Subject: SCARA robot arm for our cleanroom assembly cells

We build assembly cells for optics and semiconductor customers. Each cell needs a four-axis SCARA robot arm, 10 kg payload and 600 mm reach, to move trays and parts in an ISO 14644-1 Class 4 room. We will take 1,000 arms a year.

The arm bolts to our pedestal: top 220 x 200 mm, four M8 on a 150 mm square, two 6 mm dowels 120 mm apart in line with the front bolts. The tool end must work from 100 mm below the pedestal top to 70 mm above it, from 200 to 600 mm out, over 230° around the base. The filter ceiling is 800 mm above the pedestal. Two fitters lift the arm in, so 26 kg at most.

Our grippers clamp on a round 25 mm end with a flat. The load is centred on that axis, with all its mass within 100 mm of it. Unloaded, we need 400°/s at the shoulder, 600°/s at the elbow, 1 m/s vertically and 600°/s at the tool, repeating within ±0.03 mm.

The drives sit in our cabinet, on single-phase 230 V, 2 kW. IP20 is enough. The gripper needs 25 signal lines, two 6 mm air tubes and one 4 mm. Each cell has a 10 mm suction tube drawing about 50 litres a minute.

A load must not drop when power goes, yet an operator must be able to free it by hand with the stop pressed. ISO 10218-1 applies. Our fitters want to see the arm's drives without unplugging anything.

Your partner for the build is an aluminium foundry and machine shop. It has no pressure die casting machine and cuts no precision gears. Our aim is 5,500 euros an arm, without the cabinet.

Regards,
Purchasing, Cell Engineering

## Design

**What the cell asks of each axis**

1. **Load cases.** The shoulder and elbow axes stand upright, so gravity loads their bearings and not their motors. At full stretch the payload gives 10 × 9.81 × 0.6 = 59 N m of tilt and 10 × 0.6² = 3.6 kg m² of inertia. The vertical axis lifts the load and about 1.4 kg of shaft and fittings: 11.4 × 9.81 = 112 N.

2. **Only the shaft moves up and down.** Lifting the whole arm on a column would raise an estimated 27 kg with the load, or 265 N, more than the 240 N that a small 200 W drive gives continuously. A sliding shaft at the nose needs less than half of that.

3. **Links of 325 and 275 mm.** Folded to 150°, they bring the tool to √(325² + 275² − 2 × 325 × 275 × cos 30°) = 163 mm from the shoulder. A 400 + 200 mm split stops at 248 mm and misses the 200 mm places.

**Shoulder and elbow without backlash**

4. **Strain wave reducers with built-in crossed roller bearings.** The foundry cuts no gears, and stock units keep the price down. At 6,000 rpm, 80:1 gives 450°/s at the shoulder and 50:1 gives 720°/s at the elbow.

5. **A size 25 unit and 750 W at the shoulder.** The motor gives 2.39 × 80 = 191 N m before losses, so the reducer sets the limits: 63 N m rated, 137 N m peak. The elbow's size 20 unit peaks at 56 N m. At the shoulder it would need 7.85 × 3.6 / 56 = 0.50 s to bring the payload alone to speed; size 25 needs 0.21 s.

6. **Size 20 and 400 W at the elbow.** Load and shaft have 11.4 × 0.275² = 0.86 kg m² about it, so 56 N m gives at most 65 rad/s².

7. **Rubber-sleeved stops.** The shoulder meets its sleeve at 130.7°, just past its ±130° range. The elbow has ±150°. The stops take an overrun or a push by hand; the controller must brake a fast arm. Should it fail to, the arm could hit someone outside its range, so sleeves, bolts, stop block and the castings that hold them must be sized to halt it loaded from full speed, ½ × 6.8 × 7.85² = 210 J at the shoulder plus what its motor still puts in. This may cost some spare sweep; whether the 230° and the 200 mm places remain is to be checked.

**One shaft that lifts and turns**

8. **A hollow 25 mm shaft with screw and spline grooves.** It fits the gripper directly. A separate screw would need a second column and a yoke. The shaft is 600 mm long and its end travels from 80 mm above the mounting face to 120 mm below it.

9. **Lift drive.** A 200 W motor turns the screw nut through a 24:40 belt. Force is 2π × 0.64 × 40/24 / 0.025 = 268 N before losses, 240 N rated, against 112 N. The motor's 1.5 N m brake holds 628 N by the same sum. A release button has its own standing 24 V, so it works with the stop pressed.

10. **Turn drive.** Two belt stages for 51:1, each driven by 24 teeth, would need pulleys of about 171 teeth, 272 mm across, in an arm 150 mm wide. A hollow strain wave unit surrounds the shaft instead. The stock size 20 has a 21 mm bore, so this one is made to order with 27 mm. It gives 705°/s. The load's inertia is at most 10 × 0.1² = 0.1 kg m², so the rated 15 N m could give the load alone 150 rad/s².

11. **Ends of stroke.** Clamp collars backed by circlips stop the shaft 2 mm past each end. A freed shaft can bring 11.4 × 9.81 × 0.2 = 22 J, so it lands on three rubber bumpers; whether they and their collar can take that is to be worked out. A PTFE-faced washer keeps it from locking on the turning nut. Bumpers don't save a hand under the gripper, so the lift drive is one that shorts its motor's windings whenever it is cut, with or without power, and a freed load sinks slowly; how fast is to be worked out.

**Keeping the arm's dust inside**

12. **A bellows above and one below.** At 1.12 m/s a single bellows, 68 mm in mean diameter around the 25 mm shaft, would pump π/4 × (68² − 25²) mm² × 1.12 m/s, or about 210 litres a minute, four times the suction. With two, one fills as the other empties. The air passes through the hollow tail of the nose housing and a 20 mm hole in the frame. Ball bearings at the shaft ends let the shaft turn without twisting the bellows.

13. **Suction at the base.** It draws from the base, and through the conduit from the outer arm.

**Castings a gravity foundry can pour**

14. **A356 for base, inner arm, frame and nose housing.** Gravity dies suit 1,000 a year and the foundry's plant. Sand cores form the base's room and the inner arm's closed box; machining these from solid would waste most of the metal.

15. **Inner arm: a box 102 mm wide and 48 mm deep.** The walls thin upward from 6 to 5 mm; the roof is 6 mm, the floor 7 mm. Its weakest section crosses the middle access window: about 90 N m × 30 mm / 380,000 mm⁴ = 7 MPa at rest. Stiffness and casting set the walls, not strength.

16. **One line for the shaft.** The frame's seat for the turn reducer and the 96 mm pilot for the screw nut are both bored from above, in line.

17. **Cover and sheet parts.** The cover is moulded in clear ABS, 2.7 mm thick: an opaque one would hide three of the four motors until the upper bellows came off. This takes a polished mould, which the volume carries. Panels and brackets are laser cut, which needs no dies and serves the price.

**Leads across two joints**

18. **One conduit from base to elbow axis.** A swivel sits on that axis. Motor, encoder, brake, earth and user leads are clamped at both ends and lie loose between, so the elbow's twist spreads over their length. Three air tubes run beside them.

19. **The user panel stands on the frame, not on the cover.** Two brackets carry it and the conduit's pull. The cover lifts over it with every lead plugged in.

**Making**

- Base, inner arm, frame, nose housing: gravity cast, milled, painted.
- Cover: injection moulded.
- Joint rings, motor flanges, hub, nut plate, collars, bellows fittings: turned and drilled.
- Pulleys: turned, teeth milled.
- Panels, tray, brackets, caps, motor plates: laser cut, some bent.
- Gaskets and bumpers: die cut.
- Bought: motors, reducers, screw spline, belts, bellows, conduit, connectors.

**Assembly and service**

1. Build the shoulder drive on its ring and lower it into the base.
2. Fit the inner arm, elbow reducer, frame and elbow motor.
3. Fit the turn reducer, hub, spline nut and turn motor with its belt; slide the motor's plate to tension it.
4. Fit the lift motor with its belt, then the shaft with its nut; tension this belt in the same way.
5. Fit brackets, leads and user panel, then cover and nose housing.
6. Fit bumpers, collars and bellows.
7. Connect the base through its rear window and close it. Battery board and harness socket draw out with the rear panel.

**Check against the brief**

- Payload 10 kg: drives sized for it; bearing moments to be confirmed with the reducer makers.
- Reach: met, 600 mm out and, with the present stops, 163 mm in.
- Sweep: met with the same stops, 260° at full stretch; close in, the elbow must change sides to cover it.
- Tool height: met, +80 to −120 mm.
- Ceiling: met, 682 mm with overrun.
- Pedestal: met, foot 196 x 180 mm, with the given bolts and dowels.
- Mass: met as drawn, 23 kg; the stronger stops and the turn brake must fit in the 3 kg left.
- Unloaded speeds: met, 450°/s, 720°/s, 1.12 m/s and 705°/s. At 450°/s the shoulder's reducer is driven at 6,000 rpm, which its maker must confirm; the 400°/s asked for needs 5,333 rpm.
- Repeatability: to be tested.
- Gripper end: met, 25 mm with a flat, 32 mm free; four shallow ball grooves run through it.
- Signal lines and air: met as far as the user panel, with a 25-pole socket, two 6 mm unions and one of 4 mm. The way on to the gripper, perhaps through the shaft's 18 mm bore, isn't in the model yet and must be worked out.
- Suction: 10 mm port fitted; flow to be tested.
- Supply: motors total 1,550 W rated. All four axes at peak load and full speed would take 137 × 7.85 + 56 × 12.6 + 720 × 1.12 + 35 × 12.3 = 3,018 W before losses, over the 2 kW, so the controller must limit joint moves; by how much is to be worked out, and the peaks then tested with the cabinet.
- Class 4 and IP20: to be tested.
- Load held without power: missed. The lift motor's brake has ample force, but the weight also tries to turn the shaft with 112 × 0.025 / 2π = 0.45 N m, which the unbraked turn reducer must hold by friction: to be tested. Friction can fade, so the turn motor must get a 1.5 N m brake as well, good for 1.5 × 51 = 77 N m at the shaft; it lengthens the motor into the clip that holds the leads under the user panel, so new places for clip and leads, and the height of the cover's roof over them, are to be worked out.
- Release with the stop pressed: met, if the cabinet supplies the standing 24 V and its lift drive shorts the motor's windings.
- ISO 10218-1: missed until the stops can halt the loaded arm from full speed; their sizes, and the sweep that these leave, are to be worked out. The rest is to be assessed with the cabinet.
- Drives visible without unplugging: met for three of the four. The three motors under the clear cover show in place, from the sides. The shoulder motor shows only through the rear window, once the rear panel is unscrewed and drawn out: its leads have 150 mm to spare and its tray reaches 89 mm into the base, which leaves 150 − 89 = 61 mm to look through. The spare lengths aren't drawn, so room to coil them behind the panel must still be found. For work on the other three, the upper bellows must come off before the cover rises, and the cover stays threaded on the conduit.
- Price: not costed; it must be, against the 5,500 euros, before release. Stock reducers, gravity dies and untooled sheet serve it; the special reducer works against it.

**Trade-offs I accept**

- Fully stretched and loaded, the shoulder needs about 0.4 s to reach full speed (an estimated 6.8 kg m² × 7.85 / 137), so the controller slows short moves.
- Lowered, the shaft hangs 278 mm below its nut and bends at least 0.25 mm per 100 N of side force. Raise it before fast swings.
- The upper bellows must fold to 37 mm at overrun, to be agreed with its maker.
- Changing the shoulder motor means lifting off the arm and ring.
- Lead life under twist and motor temperature inside the closed arm are to be tested.

I haven't yet worked the stronger stops or the turn brake into the model that follows. Both hold up its release, and so do the bumpers' strength, the speed at which a freed load sinks, the leads' way on to the gripper, the room for the spare lengths and the price.

design.py (build123d, millimetres) builds the pieces and their assembly, and ends with product, the parts list, where each made piece names the folder of its shop programs. Its other words: bodies: what moves as one, the first standing still; joins: how the copies of a body hold; joints: a tree, each at 0 in the pose drawn; stops: copies that meet at the end of a range; couples: gears, screws, belts and cables; springs: their two ends; cables: drawn only; order: each copy with the way it comes from, and how far; show: about six seconds of the product at work; stands: false if it is held, hung or bolted down; mounted: what a wall, door or bench holds; yearly: how many are made in a year; spec: the ratings, loads, sizes and flows of such a product; drives: what moves each axis; tools: tool points with their payload; unit: two parts of one bought reducer or screw. Part 1 of 4:

FILE: design.py
"""Four-axis cleanroom SCARA robot, 600 mm reach, 10 kg payload.

Heights (_Z) are taken from the mounting face. Each link has its origin on its own axis, with x toward the next axis.
"""
import math
from collections import namedtuple
from functools import cache

from build123d import *


# ---- Axes
INNER_LENGTH, OUTER_LENGTH, STROKE = 325, 275, 200
OVERRUN = 2  # from each end of the stroke to its bumper
J1_POSE, J2_POSE = -100, 100  # from straight ahead, which is -x
J1_RANGE, J2_RANGE, J4_RANGE = 130, 150, 360
J1_RATIO, J2_RATIO, J4_RATIO, LEAD = 80, 50, 51, 25

# ---- Shop sizes
SLIP = 0.03  # a spigot's play in its H7 bore
EDGE = 0.5  # lead-in chamfers and broken edges
STOCK = 1.5  # machining stock on castings
DRAFT, CORE_R = 1.5, 3
PITCH = {3: 0.5, 4: 0.7, 5: 0.8, 6: 1, 8: 1.25}
CLEAR = {3: 3.4, 4: 4.5, 5: 5.5, 6: 6.6, 8: 9}
SHEET = 2  # panels, caps and the board tray
GASKET, GASKET_SET, GASKET_W = 1, 0.8, 4  # behind the rear panel: free, squeezed, width
CLINCH_NUTS, CLINCH_POST, POST_LENGTH = {4: (5.4, 7.9, 2), 5: (6.4, 8.7, 2)}, 4.2, 10  # nuts: hole, body, height; M3 standoff: hole, length
NOTCH_W, NOTCH_H = 2.5, 4  # zero marks

Holes = namedtuple("Holes", "way level at d depth kind through", defaults=("drill", False))  # kind: drill, flat, sink, ream or tap
Notch = namedtuple("Notch", "outer inner z rise")  # milled in from an edge at height z


def polar(r, angle):
    return r * math.cos(math.radians(angle)), r * math.sin(math.radians(angle))


def circle_of(pcd, count, start=0, x=0):
    return [(x + u, v) for u, v in (polar(pcd / 2, start + 360 * k / count) for k in range(count))]


def both_sides(*points):
    return [(x, side * y) for x, y in points for side in (-1, 1)]


# ---- Bought drives
Plug = namedtuple("Plug", "nose w h")  # each kind has its own nose, which enters no socket of a lower voltage
J1_PLUG, POWER_PLUG, BRAKE_PLUG, ENCODER_PLUG, SOCKET_H = Plug((16, 12), 18, 14), Plug((10, 8), 12, 8), Plug((11, 4), 12, 8), Plug((9, 9), 12, 8), 5
Motor = namedtuple("Motor", "frame across pilot pcd screw shaft shaft_length key key_length length magnet magnet_length plug brake", defaults=(POWER_PLUG, 0))
MOTOR_750 = Motor(80, 104, 70, 90, 6, 19, 35, 6, 22, 112, 42, 40, J1_PLUG)
MOTOR_400 = Motor(60, 80, 50, 70, 5, 14, 30, 5, 20, 98, 30, 42)
MOTOR_200 = Motor(60, 80, 50, 70, 5, 14, 30, 5, 20, 78, 30, 22)
BRAKE_MOTOR = MOTOR_200._replace(length=100, brake=22)
MOTOR_FLANGE, MOTOR_PILOT, MOTOR_SHOULDER, ENCODER_LENGTH, SHAFT_TAP = 9, 3, 4, 22, 12
BRAKE_D, BRAKE_DISC, BRAKE_PLATE, BRAKE_GAP = 48, 3, 2.5, 0.15
Reducer = namedtuple("Reducer", "od spline_d teeth_d length spline_length outer_from outer_pcd spline_pcd screw hub spline_seal arm_seal")
SIZE_25 = Reducer(110, 85, 64, 34, 27, 3, 102, 77, 4, 28, 67, 88)  # hat-type strain wave units
SIZE_20 = Reducer(90, 70, 51, 29, 24, 12.5, 84, 62, 3, 24, 53, 72)
SPLINE_SCREWS, OUTER_SCREWS, FACE_CORD, FACE_GROOVE = 16, 12, 1.5, 1.15
WASHER_D, WASHER_T = 24, 3

# ---- Base
FOOT_FRONT, FOOT_HALF, FOOT_T, FOOT_CORNER, FOOT_BLEND = -61, 90, 10, 11, 4
BOLT_X, BOLT_SQUARE, SPOT_D, SPOT_Z, DOWEL_Y = -45, 150, 21, 8.5, 60
COLUMN_R, BOX_FRONT, BOX_HALF, BOX_CORNER, BOX_EDGE, REAR_X, BASE_TOP_Z = 60, -40, 63, 36, 5, 135, 162
RIM_R, RIM_Z, RIM_TAPER, BASE_DRAFT = 66, 143, 9, 1
BASE_WALL, BASE_ROOF, BASE_BORE, REAR_WALL = 6, 10, 106, 16
REAR_RECESS, REAR_HALF, REAR_LOW_Z, REAR_HIGH_Z, REAR_CORNER = 2, 58, 12, 158, 7
WINDOW_HALF, WINDOW_LOW_Z, WINDOW_HIGH_Z = 45, 19, 149
BOTTOM_SPAN, BOTTOM_WINDOW, BOTTOM_W, BOTTOM_T, BOTTOM_RECESS, BOTTOM_PCD = 70, 72, 94, 3, 3.5, 83
CONDUIT_X, CONDUIT_HOLE, CONDUIT_PLATE, CONDUIT_D, FITTING_THREAD, FITTING_BORE = 106, 44, (53, 108), 33, 32, 27
GLANDS_AT, GLAND_THREAD = [(-26, 82), (18, 36)], 25  # y, z: power, encoders
POWER_TRUNK, ENCODER_TRUNK, J1_CORES, ARM_CORES, MOTOR_CABLE, ENCODER_CABLE, BRAKE_CABLE, EARTH_WIRE, USER_CABLE = 15, 9, 6, 8, 5, 4, 3.5, 2.4, 6
REAR_UNIONS_AT, UNION_THREAD, UNION_NUT = [(-36, 140), (-36, 116), (-15, 127)], 12, 14  # M12 x 1 for tubes of 4 and 6
SUCTION_AT, SUCTION_THREAD, SUCTION_NUT, REAR_DSUB_AT = (28, 133), 20, 24, (30, 88)  # M20 x 1 for a tube of 10
DSUB_CUTOUT, DSUB_BACK, DSUB_SCREWS = (42.5, 11.4), (41.3, 10.7), 47  # IEC 60807-3 shell size B, 25 poles: cut-out for rear mounting, rear shell, screws
Stop = namedtuple("Stop", "d high screw spacer")  # a urethane sleeve on a cap screw, which is drawn tight on a steel spacer
STOP_1, STOP_2 = Stop(17, 15, 8, 6), Stop(14, 9, 6, 3)  # they take an overrun or a swing by hand; the controller's limits brake the arm from full speed
REAR_PANEL_X = REAR_X - REAR_RECESS
FOOT_BOLTS = Holes("-Z", 0, both_sides((BOLT_X, BOLT_SQUARE / 2), (BOLT_X + BOLT_SQUARE, BOLT_SQUARE / 2)), CLEAR[8], FOOT_T + 1, through=True)
FOOT_SPOTS = Holes("+Z", FOOT_T + 2 * FOOT_BLEND, FOOT_BOLTS.at, SPOT_D, FOOT_T + 2 * FOOT_BLEND - SPOT_Z, "flat")
FOOT_DOWELS = Holes("-Z", 0, both_sides((BOLT_X, DOWEL_Y)), 6, FOOT_T + 1, "ream", True)
RING_TAPS = Holes("+Z", BASE_TOP_Z, circle_of(120, 8, 22.5), 5, 11, "tap")
BASE_STOP_TAPS = Holes("+Z", BASE_TOP_Z, both_sides((69, 35)), STOP_1.screw, BASE_ROOF, "tap", True)
CONDUIT_TAPS = Holes("+Z", BASE_TOP_Z, both_sides((CONDUIT_X - 10, 48), (CONDUIT_X + 8, 48)), 4, BASE_ROOF, "tap", True)
REAR_TAPS = Holes("+X", REAR_PANEL_X, [(y, z) for y in (-52, 52) for z in (21, 86, 151)], 4, 9.5, "tap")
ZERO_MARK = Holes("-X", -RIM_R, [(0, 153)], 4, 2, "sink")
EARTH_TAP = Holes("+X", REAR_X, [(-68, FOOT_T / 2)], 4, 8.5, "tap")
EARTH_X, EARTH_Y, EARTH_RIB_T, EARTH_RIB_Y, EARTH_RIB_Z, EARTH_SEAT = 105, 37.5, 8, 32, (96, 142), 14  # a rib behind the rear window, milled and left bare
EARTH_RIB_TAPS, LUG_T, LUG_LENGTH = Holes("+X", EARTH_X, [(EARTH_Y, z) for z in (104, 119, 134)], 4, EARTH_RIB_T, "tap", True), 0.8, 13
BOTTOM_TAPS = Holes("-Z", BOTTOM_RECESS, [(-BOTTOM_PCD / 2, 0), (BOTTOM_SPAN + BOTTOM_PCD / 2, 0), *both_sides((0, BOTTOM_PCD / 2), (BOTTOM_SPAN, BOTTOM_PCD / 2))], 3, FOOT_T - BOTTOM_RECESS, "tap", True)

# ---- Boards
BOARD_T = 1.6
BATTERY_BOARD, BATTERY_BOARD_HOLES, BATTERY_BOARD_AT = (72, 50), both_sides((-32, 21), (32, 21)), (86, 50)
BRAKE_BOARD, BRAKE_BOARD_HOLES, BRAKE_BOARD_Z = (56, 32), both_sides((-24, 12), (24, 12)), 396
ENCODER_SOCKETS, CONTROLLER_SOCKET, CELL_SOCKET = both_sides((-9, 19), (15, 19)), (28, 0), (-28, 0)
BRAKE_SOCKETS = {"supply": (-10, 10), "brake": (12, 10), "button": (-10, -10), "lamp": (12, -10)}
CELL_AT, CELL_D, CELL_LENGTH, CELL_SCREWS = (6, 90), 14.5, 50.5, 33
TRAY_Y, TRAY_FRONT_X, TRAY_LOW_Z, TRAY_HIGH_Z, TRAY_FLANGE, TRAY_FLANGE_Z = -38, 46, 21, 79, 26, 62
TRAY_STUDS_AT, TRAY_TAB_X, TRAY_TAB, TRAY_CLIP_Z, REAR_EARTH_AT = [(-19, 29), (-19, 54)], 90, 10, 116, (-16, 106)
HARNESS_SOCKET_Z, HARNESS_SOCKET_W, HARNESS_SOCKET_EARS, HARNESS_SOCKET_EAR_T, HARNESS_PLUG_LENGTH = 88, 20, 15, 2.5, 14
BUNDLE_D, CLIP_REACH, CLIP_W, CLIP_WALL, CLIP_LEGS, CLIP_SPACER = 16, 15.5, 12, 2.3, 1.6, 24  # a rubber-lined P-clip grips the nine leads at each end of the conduit

# ---- J1
RING_T, RING_SPIGOT, RING_RECESS, RING_BORE, RING_PLAY = 12, 3, 2, 64, 0.1
ADAPTER_T, ADAPTER_SPIGOT, ADAPTER_CORD, ADAPTER_GROOVE, ADAPTER_CLOCK = 8, 7, 2, (1.5, 2.6), 18
Adapter = namedtuple("Adapter", "od spigot pcd hole motor")
ADAPTER_1, ADAPTER_2 = Adapter(104, RING_BORE, 93, 32, MOTOR_750), Adapter(92, 51, 80, 28, MOTOR_400)  # each wave generator passes the spigot's bore on its motor
J1_SPLINE_Z = BASE_TOP_Z + RING_T - RING_RECESS
J1_MOTOR_Z = BASE_TOP_Z - RING_SPIGOT - ADAPTER_T
RING_HOLES = Holes("+Z", RING_T, RING_TAPS.at, CLEAR[5], RING_T, through=True)
RING_SINKS = Holes("+Z", RING_T, RING_TAPS.at, 9.5, 5.5, "flat")
RING_SPLINE_HOLES = Holes("-Z", -RING_SPIGOT, circle_of(SIZE_25.spline_pcd, SPLINE_SCREWS), CLEAR[4], RING_SPIGOT + RING_T - RING_RECESS, through=True)
RING_SPLINE_SINKS = Holes("-Z", -RING_SPIGOT, RING_SPLINE_HOLES.at, 8, 4.5, "flat")
RING_ADAPTER_TAPS = Holes("-Z", -RING_SPIGOT, circle_of(ADAPTER_1.pcd, 4, ADAPTER_CLOCK), 4, 9.5, "tap")

# ---- Inner arm
INNER_LOW_Z, INNER_TOP_Z, SHOULDER_R, INNER_HALF, INNER_BLEND, INNER_EDGE = 179, 227, 60.5, 51, 40, 3
INNER_FLOOR, INNER_ROOF, INNER_WALL, ELBOW_ROOM_Z = 7, 6, 6, 201
STOP_PAD, J1_PAD_REACH, J2_PAD_REACH = 7, 90, 72  # floor and roof are thicker under the stops
J1_GREASE, J2_GREASE = (84, 219), (66, 209)  # grease rooms: diameter, end
BLOCK, BLOCK_X, BLOCK_SCREWS = (16, 42, 12), 77.5, 12  # J1 stop block: on its buffer at 130.7 degrees, on the bolt at 132.3, short of the conduit fitting
J1_NOTCH = Notch((-SHOULDER_R - 3, 0), (0.5 - SHOULDER_R, 0), INNER_LOW_Z, NOTCH_H)  # opposite the base's zero mark when J1 is straight ahead
ELBOW_NOTCH = Notch((INNER_LENGTH, -INNER_HALF - 3), (INNER_LENGTH, 1.5 - INNER_HALF), INNER_TOP_Z, -NOTCH_H)  # under the skirt's notch when J2 is straight
CAPS_X, CAP_D, CAP_WINDOW, CAP_PCD = (130, INNER_LENGTH), 76, 56, 66
J2_SPLINE_Z = 242
J1_SEAT_Z, J2_SEAT_Z = J1_SPLINE_Z + SIZE_25.length, J2_SPLINE_Z - SIZE_20.length
SHOULDER_HOLES = Holes("+Z", INNER_TOP_Z, circle_of(SIZE_25.outer_pcd, OUTER_SCREWS, 15), CLEAR[4], INNER_TOP_Z - J1_SEAT_Z, through=True)
SHOULDER_SINKS, BUNG_T = Holes("+Z", INNER_TOP_Z, SHOULDER_HOLES.at, 7.5, 7, "flat"), 3
ELBOW_TAPS = Holes("+Z", J2_SEAT_Z, circle_of(SIZE_20.outer_pcd, OUTER_SCREWS, 15, INNER_LENGTH), 3, 7, "tap")
INNER_STOP_TAPS = Holes("+Z", INNER_TOP_Z, both_sides((INNER_LENGTH - 59, 15)), STOP_2.screw, INNER_ROOF + STOP_PAD, "tap", True)
CAP_TAPS = Holes("-Z", INNER_LOW_Z + SHEET, [p for x in CAPS_X for p in circle_of(CAP_PCD, 4, 45, x)], 3, INNER_FLOOR - SHEET, "tap", True)
BLOCK_TAPS = Holes("-Z", INNER_LOW_Z, both_sides((BLOCK_X, BLOCK_SCREWS)), 6, INNER_FLOOR + STOP_PAD, "tap", True)
BLOCK_HOLES = Holes("+Z", BLOCK[2], both_sides((0, BLOCK_SCREWS)), CLEAR[6], BLOCK[2], through=True)
BLOCK_SINKS = Holes("+Z", BLOCK[2], BLOCK_HOLES.at, 11, 6.5, "flat")
COLLAR_D, COLLAR_T, COLLAR_SKIRT = 94, 3, 2
COLLAR_Z = J2_SPLINE_Z - SIZE_20.outer_from
COLLAR_HOLES = Holes("+Z", COLLAR_T, circle_of(SIZE_20.outer_pcd, OUTER_SCREWS, 15), CLEAR[3], COLLAR_T, through=True)

# ---- Belts, HTD 5M
BELT_PITCH, BELT_W, BELT_BACK, BELT_LAND = 5, 9, 1.17, 0.57
BELT_TOOTH = [(0.55, 1.94), (1.05, 1.6), (1.4, 0.95), (1.6, 0)]  # half a tooth: along the belt, below the land
GROOVE_R, GROOVE_DEPTH, GROOVE_FLARE, TOOTH_TIP_R, TEETH_W, PULLEY_LIP, PULLEY_FLANGE = 1.6, 2.2, 6, 0.45, 11, 2, 2
Belt = namedtuple("Belt", "teeth motor_teeth driven_teeth z")
J3_BELT, J4_BELT = Belt(80, 24, 40, 292), Belt(120, 44, 44, 276.5)


def pitch_r(teeth):
    return teeth * BELT_PITCH / (2 * math.pi)


def centres(belt):
    """The distance between a belt's two axes."""
    r1, r2 = pitch_r(belt.motor_teeth), pitch_r(belt.driven_teeth)
    free = belt.teeth * BELT_PITCH - math.pi * (r1 + r2)
    return (free + math.sqrt(free ** 2 - 8 * (r2 - r1) ** 2)) / 4


J3_X, J4_X = OUTER_LENGTH - centres(J3_BELT), OUTER_LENGTH - centres(J4_BELT)

# ---- Outer arm frame
FRAME_LOW_Z, FRAME_TOP_Z, END_R, HIP_X, HIP_Y, HIP_R, FLANK_R = 241, 311, 64.5, 36, 35, 40, 1800
FRAME_RIM, FRAME_FLOOR_Z, FRAME_RIB, FRAME_RIB_Y, FRAME_RIB_Z = 8.8, 247, 6, 45, 254
SKIRT_R, SKIRT_Z, SKIRT_BORE, SKIRT_ROOF_Z = 52, 234, 96, 238
SKIRT_NOTCH = Notch((0, -SKIRT_R - 3), (0, 0.5 - SKIRT_R), SKIRT_Z, NOTCH_H)
LUG_2, FIN_X, FIN_PITCH, FINS, FIN_T, FIN_LENGTH, FIN_Z, RAMP = (75, 12, 232), 78, 5.5, 8, 3.3, 84, 233.5, 16
J2_PAD_R, J2_PAD_Z, J4_SEAT_Z, J4_SEAT_D, NOSE_FLOOR_X = 46.5, 254, 252, 91, 222
BOSS_R, BOSS_Z, POST_AF, POST_STUD, POST_HIGH = 8, 257, 10, 8, 60
MOTOR_BOSS_R, MOTOR_BOSS_X, MOTOR_BOSS_Y = 7, 20, 48  # they carry the motor plates, and lead the motors' heat into the walls
NUT_BOSS_R, NUT_BOSS_ANGLES, NUT_PLATE_PCD, NUT_PILOT, NUT_PILOT_DEPTH = 5.2, (45, 110, 250, 315), 103, 96, 4  # the pilot is bored in line with the J4 reducer's seat
AIR_HOLE_X, AIR_HOLE_D, TAIL_BOSS_Z = 205, 20, 250
FLUTES_AT, FLUTE_R, FLUTE_BOSS_R = both_sides((0, 55.5), (226, 55.5)), 6.5, 7
J2_MOTOR_Z = J2_PAD_Z + ADAPTER_T

# ---- J4 reducer, hub and spline nut
SHAFT_D, SHAFT_BORE, SHAFT_LOW_Z, SHAFT_LENGTH, SHAFT_WAY = 25, 18, 80, 600, 27
HOLLOW_OD, HOLLOW_FLANGE, HOLLOW_BODY, HOLLOW_PCD, HOLLOW_TOP_Z = 90, 8, 74, 84, 267
OUTPUT_D, OUTPUT_Z, OUTPUT_PCD, INPUT_D, INPUT_Z, INPUT_PCD = 62, 236, 50, 40, 271, 33.5
HUB_D, HUB_T, HUB_LIP = 68, 10, 2
SPLINE_D, SPLINE_PILOT, SPLINE_FLANGE_D, SPLINE_FLANGE_T, SPLINE_PCD, SPLINE_LOW_Z, SPLINE_GROOVES = 42, 36, 62, 9, 52, 158, 4
HUB_Z = OUTPUT_Z - HUB_T
HUB_HOLES = Holes("-Z", 0, circle_of(OUTPUT_PCD, 8, 22.5), CLEAR[4], HUB_T, through=True)
HUB_SINKS = Holes("-Z", 0, HUB_HOLES.at, 8, 4.5, "flat")
HUB_TAPS = Holes("-Z", 0, circle_of(SPLINE_PCD, 4), 5, HUB_T, "tap", True)

# ---- J3 screw nut and motor plates
NUT_D, NUT_LOW_Z, NUT_TOP_Z, NUT_PCD, RACE_D, RACE_FLANGE_D, RACE_FLANGE_T, RACE_PCD, RACE_TOP_Z = 54, 307.5, 362, 42, 66, 83, 7, 75, 338
NUT_PLATE_D, NUT_PLATE_T, NUT_SPIGOT, NUT_SPIGOT_BORE = 110, 10, 3, 88
RACE_Z = FRAME_TOP_Z + NUT_PLATE_T
NUT_PLATE_HOLES = Holes("+Z", NUT_PLATE_T, [polar(NUT_PLATE_PCD / 2, a) for a in NUT_BOSS_ANGLES], CLEAR[4], NUT_PLATE_T, through=True)
NUT_PLATE_TAPS = Holes("+Z", NUT_PLATE_T, circle_of(RACE_PCD, 6), 4, NUT_PLATE_T, "tap", True)
PLATE_SIZE, PLATE_T, PLATE_SLIDE = (64, 116), 8, 5
J3_PLATE_Z, J4_PLATE_Z = 298, 285
J3_MOTOR_Z, J4_MOTOR_Z = J3_PLATE_Z + PLATE_T, J4_PLATE_Z + PLATE_T
PLATE_MOTOR_TAPS = Holes("+Z", PLATE_T, circle_of(MOTOR_200.pcd, 4, 45), MOTOR_200.screw, PLATE_T, "tap", True)
PULLEY_HUB_D, PULLEY_HUB_L, PULLEY_POCKET, PULLEY_NECK = 26, 8, 5, 60

FRAME_SPLINE_HOLES = Holes("-Z", J2_SPLINE_Z, circle_of(SIZE_20.spline_pcd, SPLINE_SCREWS), CLEAR[3], J2_PAD_Z - J2_SPLINE_Z + STOCK, through=True)
FRAME_SPLINE_SINKS = Holes("+Z", J2_PAD_Z, FRAME_SPLINE_HOLES.at, 6, 5.5, "flat")
FRAME_ADAPTER_TAPS = Holes("+Z", J2_PAD_Z, circle_of(ADAPTER_2.pcd, 4, -ADAPTER_CLOCK), 4, 9.5, "tap")
FRAME_HOLLOW_TAPS = Holes("-Z", FRAME_LOW_Z, circle_of(HOLLOW_PCD, OUTER_SCREWS, 0, OUTER_LENGTH), 3, J4_SEAT_Z - FRAME_LOW_Z + STOCK, "tap", True)
J3_PLATE_TAPS, J4_PLATE_TAPS = (Holes("+Z", z, both_sides((x - MOTOR_BOSS_X, MOTOR_BOSS_Y), (x + MOTOR_BOSS_X, MOTOR_BOSS_Y)), 6, 12, "tap") for x, z in ((J3_X, J3_PLATE_Z), (J4_X, J4_PLATE_Z)))
FRAME_NUT_TAPS = Holes("+Z", FRAME_TOP_Z, [(OUTER_LENGTH + x, y) for x, y in NUT_PLATE_HOLES.at], 4, 11.5, "tap")
FRAME_COVER_TAPS = Holes("+Z", FRAME_TOP_Z, FLUTES_AT, 4, 10, "tap")

# ---- Nose housing, about the shaft
NOSE_OUTLINE = [(44.8, FRAME_LOW_Z + STOCK), (44.3, 230), (43.4, 229), (43.1, 222.5), (42.3, 221.5), (41.7, 209), (39.5, 207), (32.5, 206.5), (32.2, 201.5)]
NOSE_ROOM_R, NOSE_FLOOR_Z, NOSE_BORE, NOSE_WALL = 39.5, 211.5, 50, 4.5
NECK_D, NECK_LOW_Z, NECK_TOP_Z = 58, 187, 200
NOSE_NOTCH = Notch((0, -45), (0, -41), 207, NOTCH_H)  # the shaft's flat faces it when J4 is at zero
TAIL_X, TAIL_R, TAIL_ROOT_R, TAIL_Z, KEEL_FROM, KEEL_TO, KEEL_Z = -95, 20, 40, 224, -28, -90, 206
EAR_R, EAR_Z, EARS_AT, TAIL_SCREW_X = 7, 230, both_sides((9, 49)), -104
NOSE_HOLES = Holes("+Z", FRAME_LOW_Z, [*EARS_AT, (TAIL_SCREW_X, 0)], CLEAR[4], FRAME_LOW_Z - TAIL_Z, through=True)
NOSE_GRIP = 6
NOSE_SINKS = Holes("-Z", TAIL_Z, NOSE_HOLES.at, 8, FRAME_LOW_Z - NOSE_GRIP - TAIL_Z, "flat")
FRAME_NOSE_TAPS = Holes("-Z", FRAME_LOW_Z, [(OUTER_LENGTH + x, y) for x, y in NOSE_HOLES.at], 4, J4_SEAT_Z + STOCK - FRAME_LOW_Z, "tap", True)

# ---- Cover and user panel
COVER_INSET, COVER_DRAFT, COVER_WALL, COVER_GAP, COVER_EDGE, FLUTE_EDGE, FLUTE_DRAFT = 5.6, 2, 2.7, 1.3, 3.5, 2.2, 1
COVER_BLEND, FLUTE_WALL = 1.5, 2.1  # the least radius in the moulding's corners; the flutes are thinner, so that their edges don't sink
COVER_FOAM, BUSH_D, BUSH_FLANGE = 2, 6, (9, 0.8)  # the bushes take the screws' pull and set the foam's squeeze
ROOF_Z, RIDGE_X, ROOF_SLOPE, ROOF_HALF, BEVEL, RIDGE_R = 439, 103, 18, 48, 63, 8
TOWER_R, TOWER_LOW_Z, TOWER_TOP_R, TOWER_Z, TOWER_NECK_D, TOWER_TOP_Z = 36.5, 360, 27, 402, 51, 416
PANEL_REAR_X, PANEL_HALF, PANEL_SLOPE, PANEL_CORNER, PANEL_LEDGE, PANEL_FOAM, PANEL_SEAL = -36, 38, 62, 12, 6, 5, 3.5
PANEL_DEPTH = COVER_WALL + PANEL_SEAL  # the panel lies under the roof, so the cover lifts off over it
PANEL_Z = ROOF_Z - PANEL_DEPTH
LAMP_AT, LAMP_THREAD, BUTTON_AT, BUTTON_THREAD, TOP_UNIONS_AT, DSUB_DOWN = (45, -9), 22, (45, 19), 12, [(72, y) for y in (-19, 0, 19)], 20
BRACKET_X, BRACKET_Y, BRACKET_T, BRACKET_FOOT, BRACKET_LEG, BRACKET_TOP, BRACKET_WIDE_Z, BRACKET_LIP, BRACKET_PAD = 36, 42, 3, 18, 44, 118, 376, 22, 14
BRACKET_LOW_Z, BRACKET_TOP_Z = BOSS_Z + POST_HIGH, PANEL_Z - SHEET
PANEL_SCREWS_AT, PANEL_EARTH_AT, ARM_CLIP_X, ARM_CLIP_Z = both_sides((BRACKET_X - 52, 26), (BRACKET_X + 52, 26)), (91, 6), 72, 400
FRAME_BRACKET_TAPS = Holes("+Z", BOSS_Z, both_sides((BRACKET_X - 7, 53), (BRACKET_X + 7, 53)), 6, POST_STUD + 1.5, "tap")

# ---- Shaft fittings and bellows
STOP_D, STOP_T, STOP_SLIT, STOP_SCREW_X, STOP_SEAT_Y, BUMPER_D, BUMPER_T = 42, 12, 1.5, 16.3, 4, 38, 4
FALL_BUMPERS, THRUST_WASHER, COLLAR_CLIP = 3, (26, BUMPER_D, 1.5), (23.9, 1.2, 1.3)  # a falling shaft lands on three bumpers, with PTFE on the turning nut; DIN 471: groove, ring, slot
LOW_BUMPER_Z, THRUST_Z = SPLINE_LOW_Z - OVERRUN - BUMPER_T, NUT_TOP_Z + STROKE + OVERRUN
BUMPERS_Z = [LOW_BUMPER_Z, *[THRUST_Z + THRUST_WASHER[2] + k * BUMPER_T for k in range(FALL_BUMPERS)]]
COLLARS_Z = BUMPERS_Z[0] - STOP_T, BUMPERS_Z[-1] + BUMPER_T
END_HUB_Z, END_HUB_D, END_HUB_T, END_HUB_LENGTH, END_HUB_SHOULDER = 112, 36, 10, 26, 32.4
BEARING, BEARING_UP, END_RING_D, END_RING_FROM, END_RING_TO, END_RING_LIP = (30, 42, 7), 15, 47, 10.5, 25.5, 39.5
SHAFT_CLIP, BORE_CLIP, SNAP_W = (29.2, 1.5, 1.6), (43.2, 1.5, 1.6), 2.3  # flat-wire snap rings SW 30 and SB 42, which have no lugs to reach across the bearing: groove, ring, slot; width
BELLOWS_D, BELLOWS_BORE, PLEATS, CUFF, CUFF_T, BAND_W, BAND_T = 86, 50, 19, 13, 1, 11, 0.7
LOWER_BELLOWS_Z, UPPER_BELLOWS_Z, UPPER_CROWN = (136, 186), (417, 656), 5
SHAFT_TOP_Z = SHAFT_LOW_Z + SHAFT_LENGTH
FITTING_D, FITTING_FLANGE, FITTING_LENGTH, ELBOW_FLANGE, ELBOW_RISE, ELBOW_R, ELBOW_ANGLE, ELBOW_LENGTH = 53, 21, 65, 22, 7, 25, 45, 37


# ======== Features ========
UP = (Align.CENTER, Align.CENTER, Align.MIN)
DOWN = (Align.CENTER, Align.CENTER, Align.MAX)
CUT = Mode.SUBTRACT
WAYS = {"+Z": (0, 0, 1), "-Z": (0, 0, -1), "+X": (1, 0, 0), "-X": (-1, 0, 0), "+Y": (0, 1, 0), "-Y": (0, -1, 0)}


def tan(angle):
    return math.tan(math.radians(angle))


def mouths(holes):
    """Where the holes begin."""
    k = "XYZ".index(holes.way[1])
    return [(*p[:k], holes.level, *p[k:]) for p in holes.at]


def seats(holes, lift=0):
    """A place at each hole, looking out of it, lift above its mouth."""
    return [Plane(p, z_dir=WAYS[holes.way]).offset(lift).location for p in mouths(holes)]


def drill(*patterns):
    """Cuts holes. A blind thread has its core hole three pitches deeper."""
    for holes in patterns:
        with Locations(*seats(holes)):
            if holes.kind == "sink":
                Cone(holes.d / 2 - holes.depth, holes.d / 2, holes.depth, align=DOWN, mode=CUT)
                continue
            Cylinder(holes.d / 2, holes.depth, align=DOWN, mode=CUT)
            if holes.kind == "tap" and not holes.through:
                Cylinder((holes.d - PITCH[holes.d]) / 2, holes.depth + 3 * PITCH[holes.d], align=DOWN, mode=CUT)


def rod(d, z0, z1, mode=Mode.ADD, at=((0, 0),)):
    with Locations(*[(x, y, min(z0, z1)) for x, y in at]):
        Cylinder(d / 2, abs(z1 - z0), align=UP, mode=mode)


def drafted(d, z0, z1, draft=DRAFT, mode=Mode.ADD, at=((0, 0),)):
    """A cone that is d across at z0 and widens toward z1."""
    radii = d / 2, d / 2 + abs(z1 - z0) * tan(draft)
    with Locations(*[(x, y, min(z0, z1)) for x, y in at]):
        Cone(*radii[::1 if z1 > z0 else -1], abs(z1 - z0), align=UP, mode=mode)


def notch(mark):
    with BuildSketch(Plane.XY.offset(mark.z)) as slot:
        SlotCenterPoint(mark.outer, mark.inner, NOTCH_W)
    extrude(slot.sketch, mark.rise, mode=CUT)


def hexagon(flats, z0, z1, mode=Mode.ADD):
    with BuildSketch(Plane.XY.offset(z0)) as section:
        RegularPolygon(flats / 2, 6, major_radius=False)
    extrude(section.sketch, z1 - z0, mode=mode)


def chamfered(outline):
    """An outline whose corners (r, z, c) are broken by c."""
    points = []
    for before, corner, after in zip([outline[-1], *outline], outline, [*outline[1:], outline[0]]):
        for other in (before, after) if len(corner) == 3 else ():
            step = corner[2] / math.dist(corner[:2], other[:2])
            points.append(tuple(a + (b - a) * step for a, b in zip(corner[:2], other[:2])))
        points += [corner] * (len(corner) == 2)
    return points


def turned(outline, mode=Mode.ADD, x=0):
    """Revolves a closed outline (r, z) about the upright at x."""
    with BuildSketch(Plane.XZ) as section:
        Polygon(*[(x + r, z) for r, z in chamfered(outline)], align=None)
    revolve(section.sketch, Axis((x, 0, 0), (0, 0, 1)), mode=mode)


def raised(flat, z0, z1, draft=0, mode=Mode.ADD):
    """Extrudes a sketch from z0 to z1; it narrows on the way by the draft."""
    face = flat.face() if flat.face().normal_at().Z > 0 else -flat.face()
    prism = extrude(face, abs(z1 - z0), taper=draft, mode=Mode.PRIVATE)
    add((prism if prism.center().Z * (z1 - z0) > 0 else prism.mirror(Plane.XY)).moved(Pos(0, 0, z0)), mode=mode)


def teardrop(r0, x1, r1):
    """A circle about the origin and one at x1, with their tangents."""
    turn = math.degrees(math.acos((r0 - r1) / x1))
    (u0, v0), (u1, v1), side = polar(r0, turn), polar(r1, turn), math.copysign(1, x1)
    with BuildSketch() as flat:
        with BuildLine():
            ThreePointArc((u0, v0), (-side * r0, 0), (u0, -v0))
            Line((u0, -v0), (x1 + u1, -v1))
            ThreePointArc((x1 + u1, -v1), (x1 + side * r1, 0), (x1 + u1, v1))
            Line((x1 + u1, v1), (u0, v0))
        make_face()
    return flat.sketch


def pad(x0, x1, y0, y1, r):
    with BuildSketch() as flat:
        with Locations(((x0 + x1) / 2, (y0 + y1) / 2)):
            RectangleRounded(x1 - x0, y1 - y0, r)
    return flat.sketch


def creases(part, least=8, among=()):
    """The edges, of all or among those given, at which a part's skin turns by more than that angle."""
    faces = [(face, face.edges()) for face in part.faces()]
    return [e for e in among or part.edges() if len(met := [face.normal_at(e @ 0.5) for face, edges in faces if e in edges]) == 2 and met[0].get_angle(met[1]) > least]


def outer_face(part, way):
    """The face that lies furthest that way."""
    return part.faces().sort_by(Axis((0, 0, 0), WAYS[way]))[-1]


def square_edges(part, *ways):
    """The outlines of the outer faces that lie those ways, less their blunt edges."""
    outlines = [e for way in ways for e in outer_face(part, way).outer_wire().edges()]
    return creases(part, 60, [e for e in part.edges() if e in outlines])


# ======== Base ========
def base_plan(inset, rear):
    with BuildSketch() as plan:
        with Locations(((BOX_FRONT + inset + rear) / 2, 0)):
            Rectangle(rear - BOX_FRONT - inset, 2 * (BOX_HALF - inset))
        fillet(plan.vertices().group_by(Axis.X)[0], BOX_CORNER - inset)
        Circle(COLUMN_R - inset)
        fillet([v for v in plan.vertices() if abs(math.hypot(v.X, v.Y) - COLUMN_R + inset) < 0.01 and BOX_FRONT < v.X < 0], COLUMN_R / 2)
    return plan.sketch


@cache
def base_skin():
    """The outside as cast, parted at y = 0, with stock on top, bottom and rear."""
    lean, back = FOOT_HALF * tan(BASE_DRAFT), REAR_X + 4 * STOCK
    top, low = BASE_TOP_Z + STOCK + 0.5, -STOCK - lean
    with BuildPart() as skin:
        with BuildSketch(Plane.YZ.offset(2 * FOOT_FRONT)) as section:
            Polygon((-BOX_HALF, low), (BOX_HALF, low), (BOX_HALF, top - BOX_HALF * tan(BASE_DRAFT)), (0, top), (-BOX_HALF, top - BOX_HALF * tan(BASE_DRAFT)), align=None)
            fillet(section.vertices().group_by(Axis.Y)[1], BOX_EDGE)
        extrude(amount=back - 2 * FOOT_FRONT)
        raised(base_plan(0, back), low, top + 1, mode=Mode.INTERSECT)
        with BuildSketch(Plane.YZ.offset(2 * FOOT_FRONT)):
            Polygon((-FOOT_HALF, low), (FOOT_HALF, low), (FOOT_HALF, FOOT_T), (0, FOOT_T + lean), (-FOOT_HALF, FOOT_T), align=None)
        extrude(amount=back - 2 * FOOT_FRONT)
        fillet([e for e in skin.edges() if FOOT_T + 0.1 < e.center().Z < FOOT_T + lean - 0.01 and FOOT_FRONT < e.center().X < back - 1], FOOT_BLEND)
        with BuildSketch(Plane.XY.offset(low)) as plan:
            Polygon((FOOT_FRONT, 0), (FOOT_FRONT + lean, -FOOT_HALF), (REAR_X + 1, -FOOT_HALF), (REAR_X + 1 + lean, 0), (REAR_X + 1, FOOT_HALF), (FOOT_FRONT + lean, FOOT_HALF), align=None)
            fillet([v for v in plan.vertices() if v.Y], FOOT_CORNER)
        extrude(amount=top - low, mode=Mode.INTERSECT)
        turned([(0, RIM_Z - RIM_TAPER), (COLUMN_R - 1, RIM_Z - RIM_TAPER), (RIM_R, RIM_Z), (RIM_R, top), (0, top)])
        with BuildSketch(Plane.YZ.offset(2 * FOOT_FRONT)):  # draft on the stock of both faces
            Polygon(*[(y * FOOT_HALF, z) for y, z in ((-2, low + 2 * lean), (0, low), (2, low + 2 * lean), (2, top - 2 * lean), (0, top), (-2, top - 2 * lean))], align=None)
        extrude(amount=back - 2 * FOOT_FRONT, mode=Mode.INTERSECT)
    return skin.part


def window_plan(grow=0):
    return pad(-WINDOW_HALF - grow, WINDOW_HALF + grow, WINDOW_LOW_Z - grow, WINDOW_HIGH_Z + grow, 5 + grow)


def round_core(core):
    """Rounds every sharp edge of a sand core, so that the casting has no sharp inside corner."""
    fillet(creases(core.part), CORE_R)


@cache
def base_core(prints=12):
    """The room for motor and cables, with its openings at top, bottom and rear"""
    with BuildPart() as core:
        raised(base_plan(BASE_WALL, REAR_X - REAR_WALL), FOOT_T, BASE_TOP_Z - BASE_ROOF)
        fillet(core.edges().filter_by(Axis.Z).group_by(Axis.X)[-1], 4)
        rod(2 * RIM_R + 2, RIM_Z + 1, BASE_TOP_Z, CUT)
        with Locations((EARTH_X - EARTH_RIB_T, EARTH_RIB_Y, EARTH_RIB_Z[0])):
            Box(EARTH_RIB_T + STOCK, BOX_HALF, EARTH_RIB_Z[1] - EARTH_RIB_Z[0], align=Align.MIN, mode=CUT)
        round_core(core)
        rod(BASE_BORE - 2 * STOCK, RIM_Z, BASE_TOP_Z + prints)
        with BuildSketch(Plane.XY.offset(-prints)):
            SlotCenterPoint((BOTTOM_SPAN / 2, 0), (0, 0), BOTTOM_WINDOW)
        extrude(amount=prints + FOOT_T + 1)
        with BuildSketch(Plane.YZ.offset(REAR_X - REAR_WALL - 1)):
            add(window_plan())
        extrude(amount=REAR_WALL + prints)
    return core.part


def rear_plan(inset=0):
    return pad(-REAR_HALF + inset, REAR_HALF - inset, REAR_LOW_Z + inset, REAR_HIGH_Z - inset, REAR_CORNER - inset)


BASE_HOLES = FOOT_BOLTS, FOOT_DOWELS, BOTTOM_TAPS, EARTH_RIB_TAPS, FOOT_SPOTS, RING_TAPS, BASE_STOP_TAPS, CONDUIT_TAPS, REAR_TAPS, EARTH_TAP, ZERO_MARK


@cache
def base_faced():
    """The outside, with foot, top and rear milled."""
    with BuildPart() as base:
        add(base_skin())
        with Locations((REAR_X, 0, 0)):
            Box(2 * REAR_X, 4 * FOOT_HALF, BASE_TOP_Z, align=(Align.MAX, Align.CENTER, Align.MIN), mode=Mode.INTERSECT)
    return base.part


def make_base():
    with BuildPart() as base:
        add(base_faced())
        chamfer(square_edges(base.part, "-Z", "+Z", "+X"), EDGE)
        add(base_core(), mode=CUT)
        turned([(0, RIM_Z), (BASE_BORE / 2, RIM_Z), (BASE_BORE / 2, BASE_TOP_Z - EDGE), (BASE_BORE / 2 + EDGE, BASE_TOP_Z), (0, BASE_TOP_Z)], CUT)
        seat(CONDUIT_HOLE, BASE_TOP_Z, WINDOW_HIGH_Z - 1, CONDUIT_X)
        with BuildSketch():
            SlotCenterPoint((BOTTOM_SPAN / 2, 0), (0, 0), BOTTOM_W + 1)
        extrude(amount=BOTTOM_RECESS, mode=CUT)
        with BuildSketch(Plane.YZ.offset(REAR_PANEL_X)):
            add(rear_plan())
        extrude(amount=REAR_RECESS, mode=CUT)
        chamfer([e for way in ("-Z", "+X") for e in outer_face(base.part, way).inner_wires()[0].edges()], EDGE)  # mouths of both recesses
        with BuildSketch(Plane.YZ.offset(REAR_PANEL_X)):  # the panel seats on metal, and this step sets the gasket's squeeze
            add(window_plan(GASKET_W))
        extrude(amount=-GASKET_SET, mode=CUT)
        with BuildSketch(Plane.YZ.offset(EARTH_X)):  # seat of the earth lugs
            with Locations((EARTH_Y, sum(EARTH_RIB_Z) / 2)):
                SlotCenterToCenter(EARTH_RIB_Z[1] - EARTH_RIB_Z[0] - 4, EARTH_SEAT, rotation=90)
        extrude(amount=STOCK, mode=CUT)
        drill(*BASE_HOLES)
    return base.part


def sheet_of(flat, thickness, *holes):
    with BuildPart() as piece:
        extrude(flat, thickness)
        drill(*holes)
    return piece.part


def round_holes(*patterns):
    """Cuts holes (places, diameter) from the sketch."""
    for places, d in patterns:
        with Locations(*places):
            Circle(d / 2, mode=CUT)


def dsub_flat(at, turn):
    with BuildSketch() as flat:
        with Locations(Location(at, turn)):
            RectangleRounded(*DSUB_CUTOUT, 2)
            SlotCenterToCenter(DSUB_SCREWS, 3.2)
    return flat.sketch


CELL_SCREWS_AT = [(CELL_AT[0], CELL_AT[1] + side * CELL_SCREWS) for side in (-1, 1)]
REAR_STUD_HOLES = Holes("+Z", SHEET, CELL_SCREWS_AT, 3, SHEET, through=True), Holes("+Z", SHEET, [*TRAY_STUDS_AT, REAR_EARTH_AT], 4, SHEET, through=True)


def rear_panel_flat():
    with BuildSketch() as flat:
        add(rear_plan(0.5))
        round_holes((REAR_TAPS.at, CLEAR[4]), (GLANDS_AT, GLAND_THREAD + 0.4), (REAR_UNIONS_AT, UNION_THREAD + 0.4), ([SUCTION_AT], SUCTION_THREAD + 0.4))
        add(dsub_flat(REAR_DSUB_AT, 90), mode=CUT)
    return flat.sketch


def make_rear_panel():
    return sheet_of(rear_panel_flat(), SHEET, *REAR_STUD_HOLES)


def rear_gasket_flat():
    with BuildSketch() as flat:
        add(window_plan(GASKET_W - 0.3))
        add(window_plan(), mode=CUT)
    return flat.sketch


def make_rear_gasket():
    return sheet_of(rear_gasket_flat(), GASKET)


BOTTOM_SINKS = Holes("-Z", 0, BOTTOM_TAPS.at, 6.8, 1.7, "sink")  # ISO 10642 M3
BOTTOM_HOLES = Holes("-Z", 0, BOTTOM_TAPS.at, CLEAR[3], BOTTOM_T, through=True), BOTTOM_SINKS


def bottom_plate_flat():
    with BuildSketch() as flat:
        SlotCenterPoint((BOTTOM_SPAN / 2, 0), (0, 0), BOTTOM_W)
    return flat.sketch


def make_bottom_plate():
    return sheet_of(bottom_plate_flat(), BOTTOM_T, *BOTTOM_HOLES)


def conduit_plate_flat():
    with BuildSketch() as flat:
        RectangleRounded(*CONDUIT_PLATE, 6)
        round_holes(([(x - CONDUIT_X, y) for x, y in CONDUIT_TAPS.at], CLEAR[4]), ([(0, 0)], FITTING_THREAD + 0.4))
    return flat.sketch


def make_conduit_plate():
    return sheet_of(conduit_plate_flat(), SHEET)


def board_of(size, holes):
    with BuildSketch() as flat:
        Rectangle(*size)
        round_holes((holes, 3.2))
    return sheet_of(flat.sketch, BOARD_T)


def make_battery_board():
    return board_of(BATTERY_BOARD, BATTERY_BOARD_HOLES)


def make_brake_board():
    return board_of(BRAKE_BOARD, BRAKE_BOARD_HOLES)


# ======== Joint rings and motor flanges ========
J1_RING_OUTLINE = [(RING_BORE / 2, -RING_SPIGOT, 1), ((BASE_BORE - RING_PLAY) / 2, -RING_SPIGOT, EDGE), ((BASE_BORE - RING_PLAY) / 2, 0), (RIM_R, 0, EDGE), (RIM_R, RING_T, 0.3),
                   (SIZE_25.spline_d / 2, RING_T, EDGE), (SIZE_25.spline_d / 2, RING_T - RING_RECESS), (RING_BORE / 2, RING_T - RING_RECESS, EDGE)]
J1_RING_HOLES = RING_HOLES, RING_SINKS, RING_SPLINE_HOLES, RING_SPLINE_SINKS, RING_ADAPTER_TAPS


def make_j1_ring():
    with BuildPart() as ring:
        turned(J1_RING_OUTLINE)
        drill(*J1_RING_HOLES)
    return ring.part


J2_RING_OUTLINE = [(SIZE_20.spline_d / 2 + 1, 0, EDGE), (SIZE_20.od / 2, 0), (SIZE_20.od / 2, -COLLAR_SKIRT, 0.3), (COLLAR_D / 2, -COLLAR_SKIRT, 0.3), (COLLAR_D / 2, COLLAR_T, EDGE), (SIZE_20.spline_d / 2 + 1, COLLAR_T, EDGE)]


def make_j2_ring():
    with BuildPart() as ring:
        turned(J2_RING_OUTLINE)
        drill(COLLAR_HOLES)
    return ring.part


ADAPTER_GROOVE_Z = ADAPTER_T + 2  # from the motor's face


def adapter_outline(size):
    spigot, top, pilot = (size.spigot - SLIP) / 2, ADAPTER_T + ADAPTER_SPIGOT, size.motor.pilot / 2
    return [(size.hole / 2, MOTOR_PILOT + FACE_GROOVE, EDGE), (pilot, MOTOR_PILOT + FACE_GROOVE), (pilot, 0, EDGE), (size.od / 2, 0, EDGE), (size.od / 2, ADAPTER_T, EDGE), (spigot, ADAPTER_T), (spigot, top, EDGE), (size.hole / 2, top, EDGE)]


def adapter_holes(size):
    return (Holes("-Z", 0, circle_of(size.pcd, 4, ADAPTER_CLOCK), CLEAR[4], ADAPTER_T, through=True),
            Holes("-Z", 0, circle_of(size.motor.pcd, 4, 45), size.motor.screw, ADAPTER_T, "tap", True))


def groove(d0, d1, z0, z1):
    turned([(d0 / 2, z0), (d1 / 2, z0), (d1 / 2, z1), (d0 / 2, z1)], CUT)


def adapter(size):
    """Centres a motor on its reducer; O-rings on its spigot and on the motor's pilot keep the grease in"""
    with BuildPart() as flange:
        turned(adapter_outline(size))
        groove(size.spigot - 2 * ADAPTER_GROOVE[0], size.spigot, ADAPTER_GROOVE_Z, ADAPTER_GROOVE_Z + ADAPTER_GROOVE[1])
        drill(*adapter_holes(size))
    return flange.part


def make_j1_motor_flange():
    return adapter(ADAPTER_1)


def make_j2_motor_flange():
    return adapter(ADAPTER_2)


WASHER_OUTLINE = [(CLEAR[5] / 2, 0), (WASHER_D / 2, 0, 0.3), (WASHER_D / 2, WASHER_T, 0.3), (CLEAR[5] / 2, WASHER_T)]


def make_end_disc():
    """Draws a wave generator against the motor shaft's shoulder"""
    with BuildPart() as disc:
        turned(WASHER_OUTLINE)
    return disc.part


# ======== Inner arm ========
def inner_arm_plan():
    with BuildSketch() as plan:
        SlotCenterPoint((INNER_LENGTH / 2, 0), (0, 0), 2 * INNER_HALF)
        Circle(SHOULDER_R)
        fillet([v for v in plan.vertices() if 0 < v.X < SHOULDER_R], INNER_BLEND)
    return plan.sketch


@cache
def inner_arm_skin():
    """The outside as cast, parted at the underside, with stock there and in both reducer seats."""
    with BuildPart() as skin:
        raised(inner_arm_plan(), INNER_LOW_Z - STOCK, INNER_TOP_Z, DRAFT)
        fillet(skin.faces().sort_by(Axis.Z)[-1].edges(), INNER_EDGE)
        drafted(SIZE_25.od - 3 * STOCK, J1_SEAT_Z - STOCK, INNER_LOW_Z - STOCK, 2, CUT)
        drafted(J1_GREASE[0] - 2, J1_GREASE[1], J1_SEAT_Z - STOCK, 4, CUT)
        drafted(SIZE_20.od - 3 * STOCK, J2_SEAT_Z + STOCK, INNER_TOP_Z, 3, CUT, [(INNER_LENGTH, 0)])
        drafted(*J2_GREASE, J2_SEAT_Z + STOCK, 5, CUT, [(INNER_LENGTH, 0)])
        rings = skin.edges().filter_by(GeomType.CIRCLE)
        fillet([max((e for e in rings if abs(e.arc_center.Z - z) < 0.01), key=lambda e: e.radius) for z in (J1_SEAT_Z - STOCK, J1_GREASE[1], J2_SEAT_Z + STOCK, J2_GREASE[1])], 2)
    return skin.part


@cache
def inner_arm_core(prints=14):
    """The closed box section, open through the two access windows"""
    half, floor = INNER_HALF - INNER_WALL, INNER_LOW_Z + INNER_FLOOR
    with BuildSketch() as plan:
        SlotCenterPoint((INNER_LENGTH / 2, 0), (0, 0), 2 * half)
        Circle(SHOULDER_R + 1, mode=CUT)
        fillet([v for v in plan.vertices() if v.X < SHOULDER_R and v.Y], 5)
    with BuildPart() as core:
        raised(plan.sketch, floor, INNER_TOP_Z - INNER_ROOF)
        rod(SIZE_20.od + 2 * INNER_WALL, ELBOW_ROOM_Z, INNER_TOP_Z, CUT, [(INNER_LENGTH, 0)])
        rod(2 * J1_PAD_REACH, floor, floor + STOP_PAD, CUT)
        rod(2 * J2_PAD_REACH, INNER_TOP_Z - INNER_ROOF - STOP_PAD, INNER_TOP_Z, CUT, [(INNER_LENGTH, 0)])
        round_core(core)
        rod(CAP_WINDOW, INNER_LOW_Z - prints, floor + 1, at=[(x, 0) for x in CAPS_X])
    return core.part


def seat(d, mouth, floor, x=0):
    """A bored seat with its lead-in."""
    inward = math.copysign(EDGE, floor - mouth)
    turned([(0, mouth), (d / 2 + EDGE, mouth), (d / 2, mouth + inward), (d / 2, floor), (0, floor)], CUT, x)


INNER_ARM_HOLES = SHOULDER_HOLES, SHOULDER_SINKS, ELBOW_TAPS, INNER_STOP_TAPS, CAP_TAPS, BLOCK_TAPS


def make_inner_arm():
    with BuildPart() as arm:
        add(inner_arm_skin())
        add(inner_arm_core(), mode=CUT)
        split(bisect_by=Plane.XY.offset(INNER_LOW_Z))  # the faced underside is the datum of both seats
        chamfer(square_edges(arm.part, "-Z"), EDGE)
        seat(SIZE_25.od, INNER_LOW_Z, J1_SEAT_Z)
        seat(SIZE_20.od, INNER_TOP_Z, J2_SEAT_Z, INNER_LENGTH)
        for x in CAPS_X:
            seat(CAP_D + 1, INNER_LOW_Z, INNER_LOW_Z + SHEET, x)
        notch(J1_NOTCH)
        notch(ELBOW_NOTCH)
        drill(*INNER_ARM_HOLES)
    return arm.part


def make_stop_block():
    """Meets the buffers on the base just beyond the range of J1"""
    with BuildPart() as block:
        Box(*BLOCK, align=UP)
        drill(BLOCK_HOLES, BLOCK_SINKS)
    return block.part


def access_cap_flat():
    with BuildSketch() as flat:
        Circle(CAP_D / 2)
        round_holes((circle_of(CAP_PCD, 4, 45), CLEAR[3]))
    return flat.sketch

def make_access_cap():
    return sheet_of(access_cap_flat(), SHEET)


# ======== Outer arm ========
def arm_plan(inset):
    """The outer arm from above: round at both ends, widest at the hips, with long curved flanks."""
    rear, hip, nose = Vector(0, 0), Vector(HIP_X, HIP_Y), Vector(OUTER_LENGTH, 0)
    span, a, b = (nose - hip).length, FLANK_R - HIP_R, FLANK_R - END_R
    turn = math.degrees(math.acos((span ** 2 + a ** 2 - b ** 2) / (2 * span * a)))
    flank = hip + (nose - hip).normalized().rotate(Axis.Z, -turn) * a
    lean = hip.normalized().rotate(Axis.Z, math.degrees(math.acos((END_R - HIP_R) / hip.length)))
    at_hip, at_nose = (hip - flank).normalized(), (nose - flank).normalized()
    points = [rear + lean * (END_R - inset), hip + lean * (HIP_R - inset), hip + at_hip * (HIP_R - inset), nose + at_nose * (END_R - inset)]
    other = [Vector(p.X, -p.Y) for p in points]
    with BuildSketch() as plan:
        with BuildLine():
            for side, (p, q, r, s) in ((1, points), (-1, other)):
                Line(p, q)
                RadiusArc(q, r, side * (HIP_R - inset))
                RadiusArc(r, s, side * (FLANK_R - inset))
            ThreePointArc(points[0], (inset - END_R, 0), other[0])
            ThreePointArc(points[3], (OUTER_LENGTH + END_R - inset, 0), other[3])
        make_face()
    return plan.sketch


@cache
def frame_casting():
    """The outer arm frame as cast, parted at its underside, with stock on rim, pads and seats."""
    top, nose = FRAME_TOP_Z + STOCK, [(OUTER_LENGTH, 0)]
    with BuildPart() as room:
        raised(arm_plan(FRAME_RIM), top, FRAME_FLOOR_Z, 1)
        fillet(room.faces().sort_by(Axis.Z)[0].edges(), 4)
        drafted(2 * J2_PAD_R, J2_PAD_Z + STOCK, FRAME_LOW_Z, 5, CUT)
        raised(pad(NOSE_FLOOR_X, OUTER_LENGTH + 2 * END_R, -2 * END_R, 2 * END_R, 5), FRAME_LOW_Z, J4_SEAT_Z + STOCK, 5, CUT)
        for side in (-1, 1):
            y = side * FRAME_RIB_Y
            raised(pad(0, NOSE_FLOOR_X + 10, y - FRAME_RIB / 2 - 1, y + FRAME_RIB / 2 + 1, 2), FRAME_LOW_Z, FRAME_RIB_Z - 1, 4, CUT)
            drafted(2 * FLUTE_BOSS_R, J2_PAD_Z + STOCK, FRAME_LOW_Z, 4, CUT, [(0, side * J2_PAD_R)])
            y = side * FRAME_BRACKET_TAPS.at[1][1]
            raised(pad(BRACKET_X - BRACKET_PAD, BRACKET_X + BRACKET_PAD, *sorted((y - 10 * side, y + 20 * side)), 4), FRAME_LOW_Z, BOSS_Z + STOCK, 3, CUT)
        drafted(2 * BOSS_R, TAIL_BOSS_Z, FRAME_LOW_Z, 4, CUT, FRAME_NOSE_TAPS.at[-1:])
        bosses = [*[(Location(p, math.copysign(90, p[1])), FLUTE_BOSS_R, top) for p in FLUTES_AT], *[(Location(nose[0], a) * Pos(NUT_PLATE_PCD / 2, 0), NUT_BOSS_R, top) for a in NUT_BOSS_ANGLES],
                  *[(Location(p, math.copysign(90, p[1])), MOTOR_BOSS_R, taps.level + STOCK) for taps in (J3_PLATE_TAPS, J4_PLATE_TAPS) for p in taps.at]]
        for place, r, high in bosses:  # each runs into the wall
            with BuildSketch(mode=Mode.PRIVATE) as boss:
                with Locations(place * Pos(10, 0)):
                    SlotCenterToCenter(20, 2 * (r + (high - FRAME_LOW_Z) * tan(1.2)))
            raised(boss.sketch, FRAME_LOW_Z, high, 1.2, CUT)
    with BuildPart() as frame:
        raised(arm_plan(0), FRAME_LOW_Z, top, DRAFT)
        add(room.part, mode=CUT)
        drafted(2 * SKIRT_R - 1, SKIRT_Z, FRAME_LOW_Z, 4)  # labyrinth over the elbow's screws
        raised(pad(SKIRT_R - 3, LUG_2[0], -LUG_2[1] / 2, LUG_2[1] / 2, 2), FRAME_LOW_Z, LUG_2[2], 3)  # meets the stops on the inner arm
        for k in range(FINS):
            x = FIN_X + k * FIN_PITCH
            raised(pad(x - FIN_T / 2, x + FIN_T / 2, -FIN_LENGTH / 2, FIN_LENGTH / 2, 1), FRAME_LOW_Z, FIN_Z, 2.5)
        with BuildSketch(Plane.XZ.offset(-LUG_2[1] / 2)):  # run-out of the fins
            Polygon((x, FRAME_LOW_Z + 1), (x, FIN_Z), (x + 1, FIN_Z), (x + RAMP, FRAME_LOW_Z), (x + RAMP, FRAME_LOW_Z + 1), align=None)
        extrude(amount=LUG_2[1])
        drafted(SKIRT_BORE - 2 * STOCK, SKIRT_ROOF_Z - STOCK, SKIRT_Z, 5, CUT)
        drafted(ADAPTER_2.spigot - 4 * STOCK, SKIRT_Z, J2_PAD_Z + STOCK, 3, CUT)
        drafted(HOLLOW_BODY - 3 * STOCK, FRAME_LOW_Z, J4_SEAT_Z + STOCK, 3, CUT, nose)
        drafted(AIR_HOLE_D, FRAME_LOW_Z, FRAME_FLOOR_Z, 4, CUT, [(AIR_HOLE_X, 0)])  # air from the lower bellows
    return frame.part


FRAME_HOLES = (FRAME_SPLINE_HOLES, FRAME_HOLLOW_TAPS, FRAME_NOSE_TAPS, FRAME_SPLINE_SINKS, FRAME_ADAPTER_TAPS, J3_PLATE_TAPS, J4_PLATE_TAPS,
               FRAME_BRACKET_TAPS, FRAME_NUT_TAPS, FRAME_COVER_TAPS)
BOSS_SPOT, J2_PAD_SPOT = 20, 2 * J2_PAD_R + 1  # milled seats
BRACKET_SPOTS = [(BOSS_Z, BRACKET_X - 17.5, BRACKET_X + 17.5, *sorted((side * 40, side * 62))) for side in (-1, 1)]
PLATE_SPOTS = [(z, x - 38, x + 38, *sorted((side * 39, side * 60))) for x, z in ((J3_X, J3_PLATE_Z), (J4_X, J4_PLATE_Z)) for side in (-1, 1)]


def make_outer_arm_frame():
    with BuildPart() as frame:
        add(frame_casting())
        split(bisect_by=Plane.XY.offset(FRAME_TOP_Z), keep=Keep.BOTTOM)
        chamfer(square_edges(frame.part, "+Z"), EDGE)
        rod(J2_PAD_SPOT, J2_PAD_Z, FRAME_TOP_Z, CUT)
        for z, *spot in BRACKET_SPOTS + PLATE_SPOTS:
            raised(pad(*spot, BOSS_SPOT / 2), z, FRAME_TOP_Z, mode=CUT)
        rod(J4_SEAT_D, J4_SEAT_Z, FRAME_TOP_Z, CUT, [(OUTER_LENGTH, 0)])
        seat(HOLLOW_BODY, J4_SEAT_Z, FRAME_LOW_Z, OUTER_LENGTH)
        seat(NUT_PILOT, FRAME_TOP_Z, FRAME_TOP_Z - NUT_PILOT_DEPTH, OUTER_LENGTH)
        seat(ADAPTER_2.spigot, J2_PAD_Z, SKIRT_Z)
        rod(SKIRT_BORE, SKIRT_Z, SKIRT_ROOF_Z, CUT)
        seat(SIZE_20.spline_d, SKIRT_ROOF_Z, J2_SPLINE_Z)
        notch(SKIRT_NOTCH)
        drill(*FRAME_HOLES)
    return frame.part
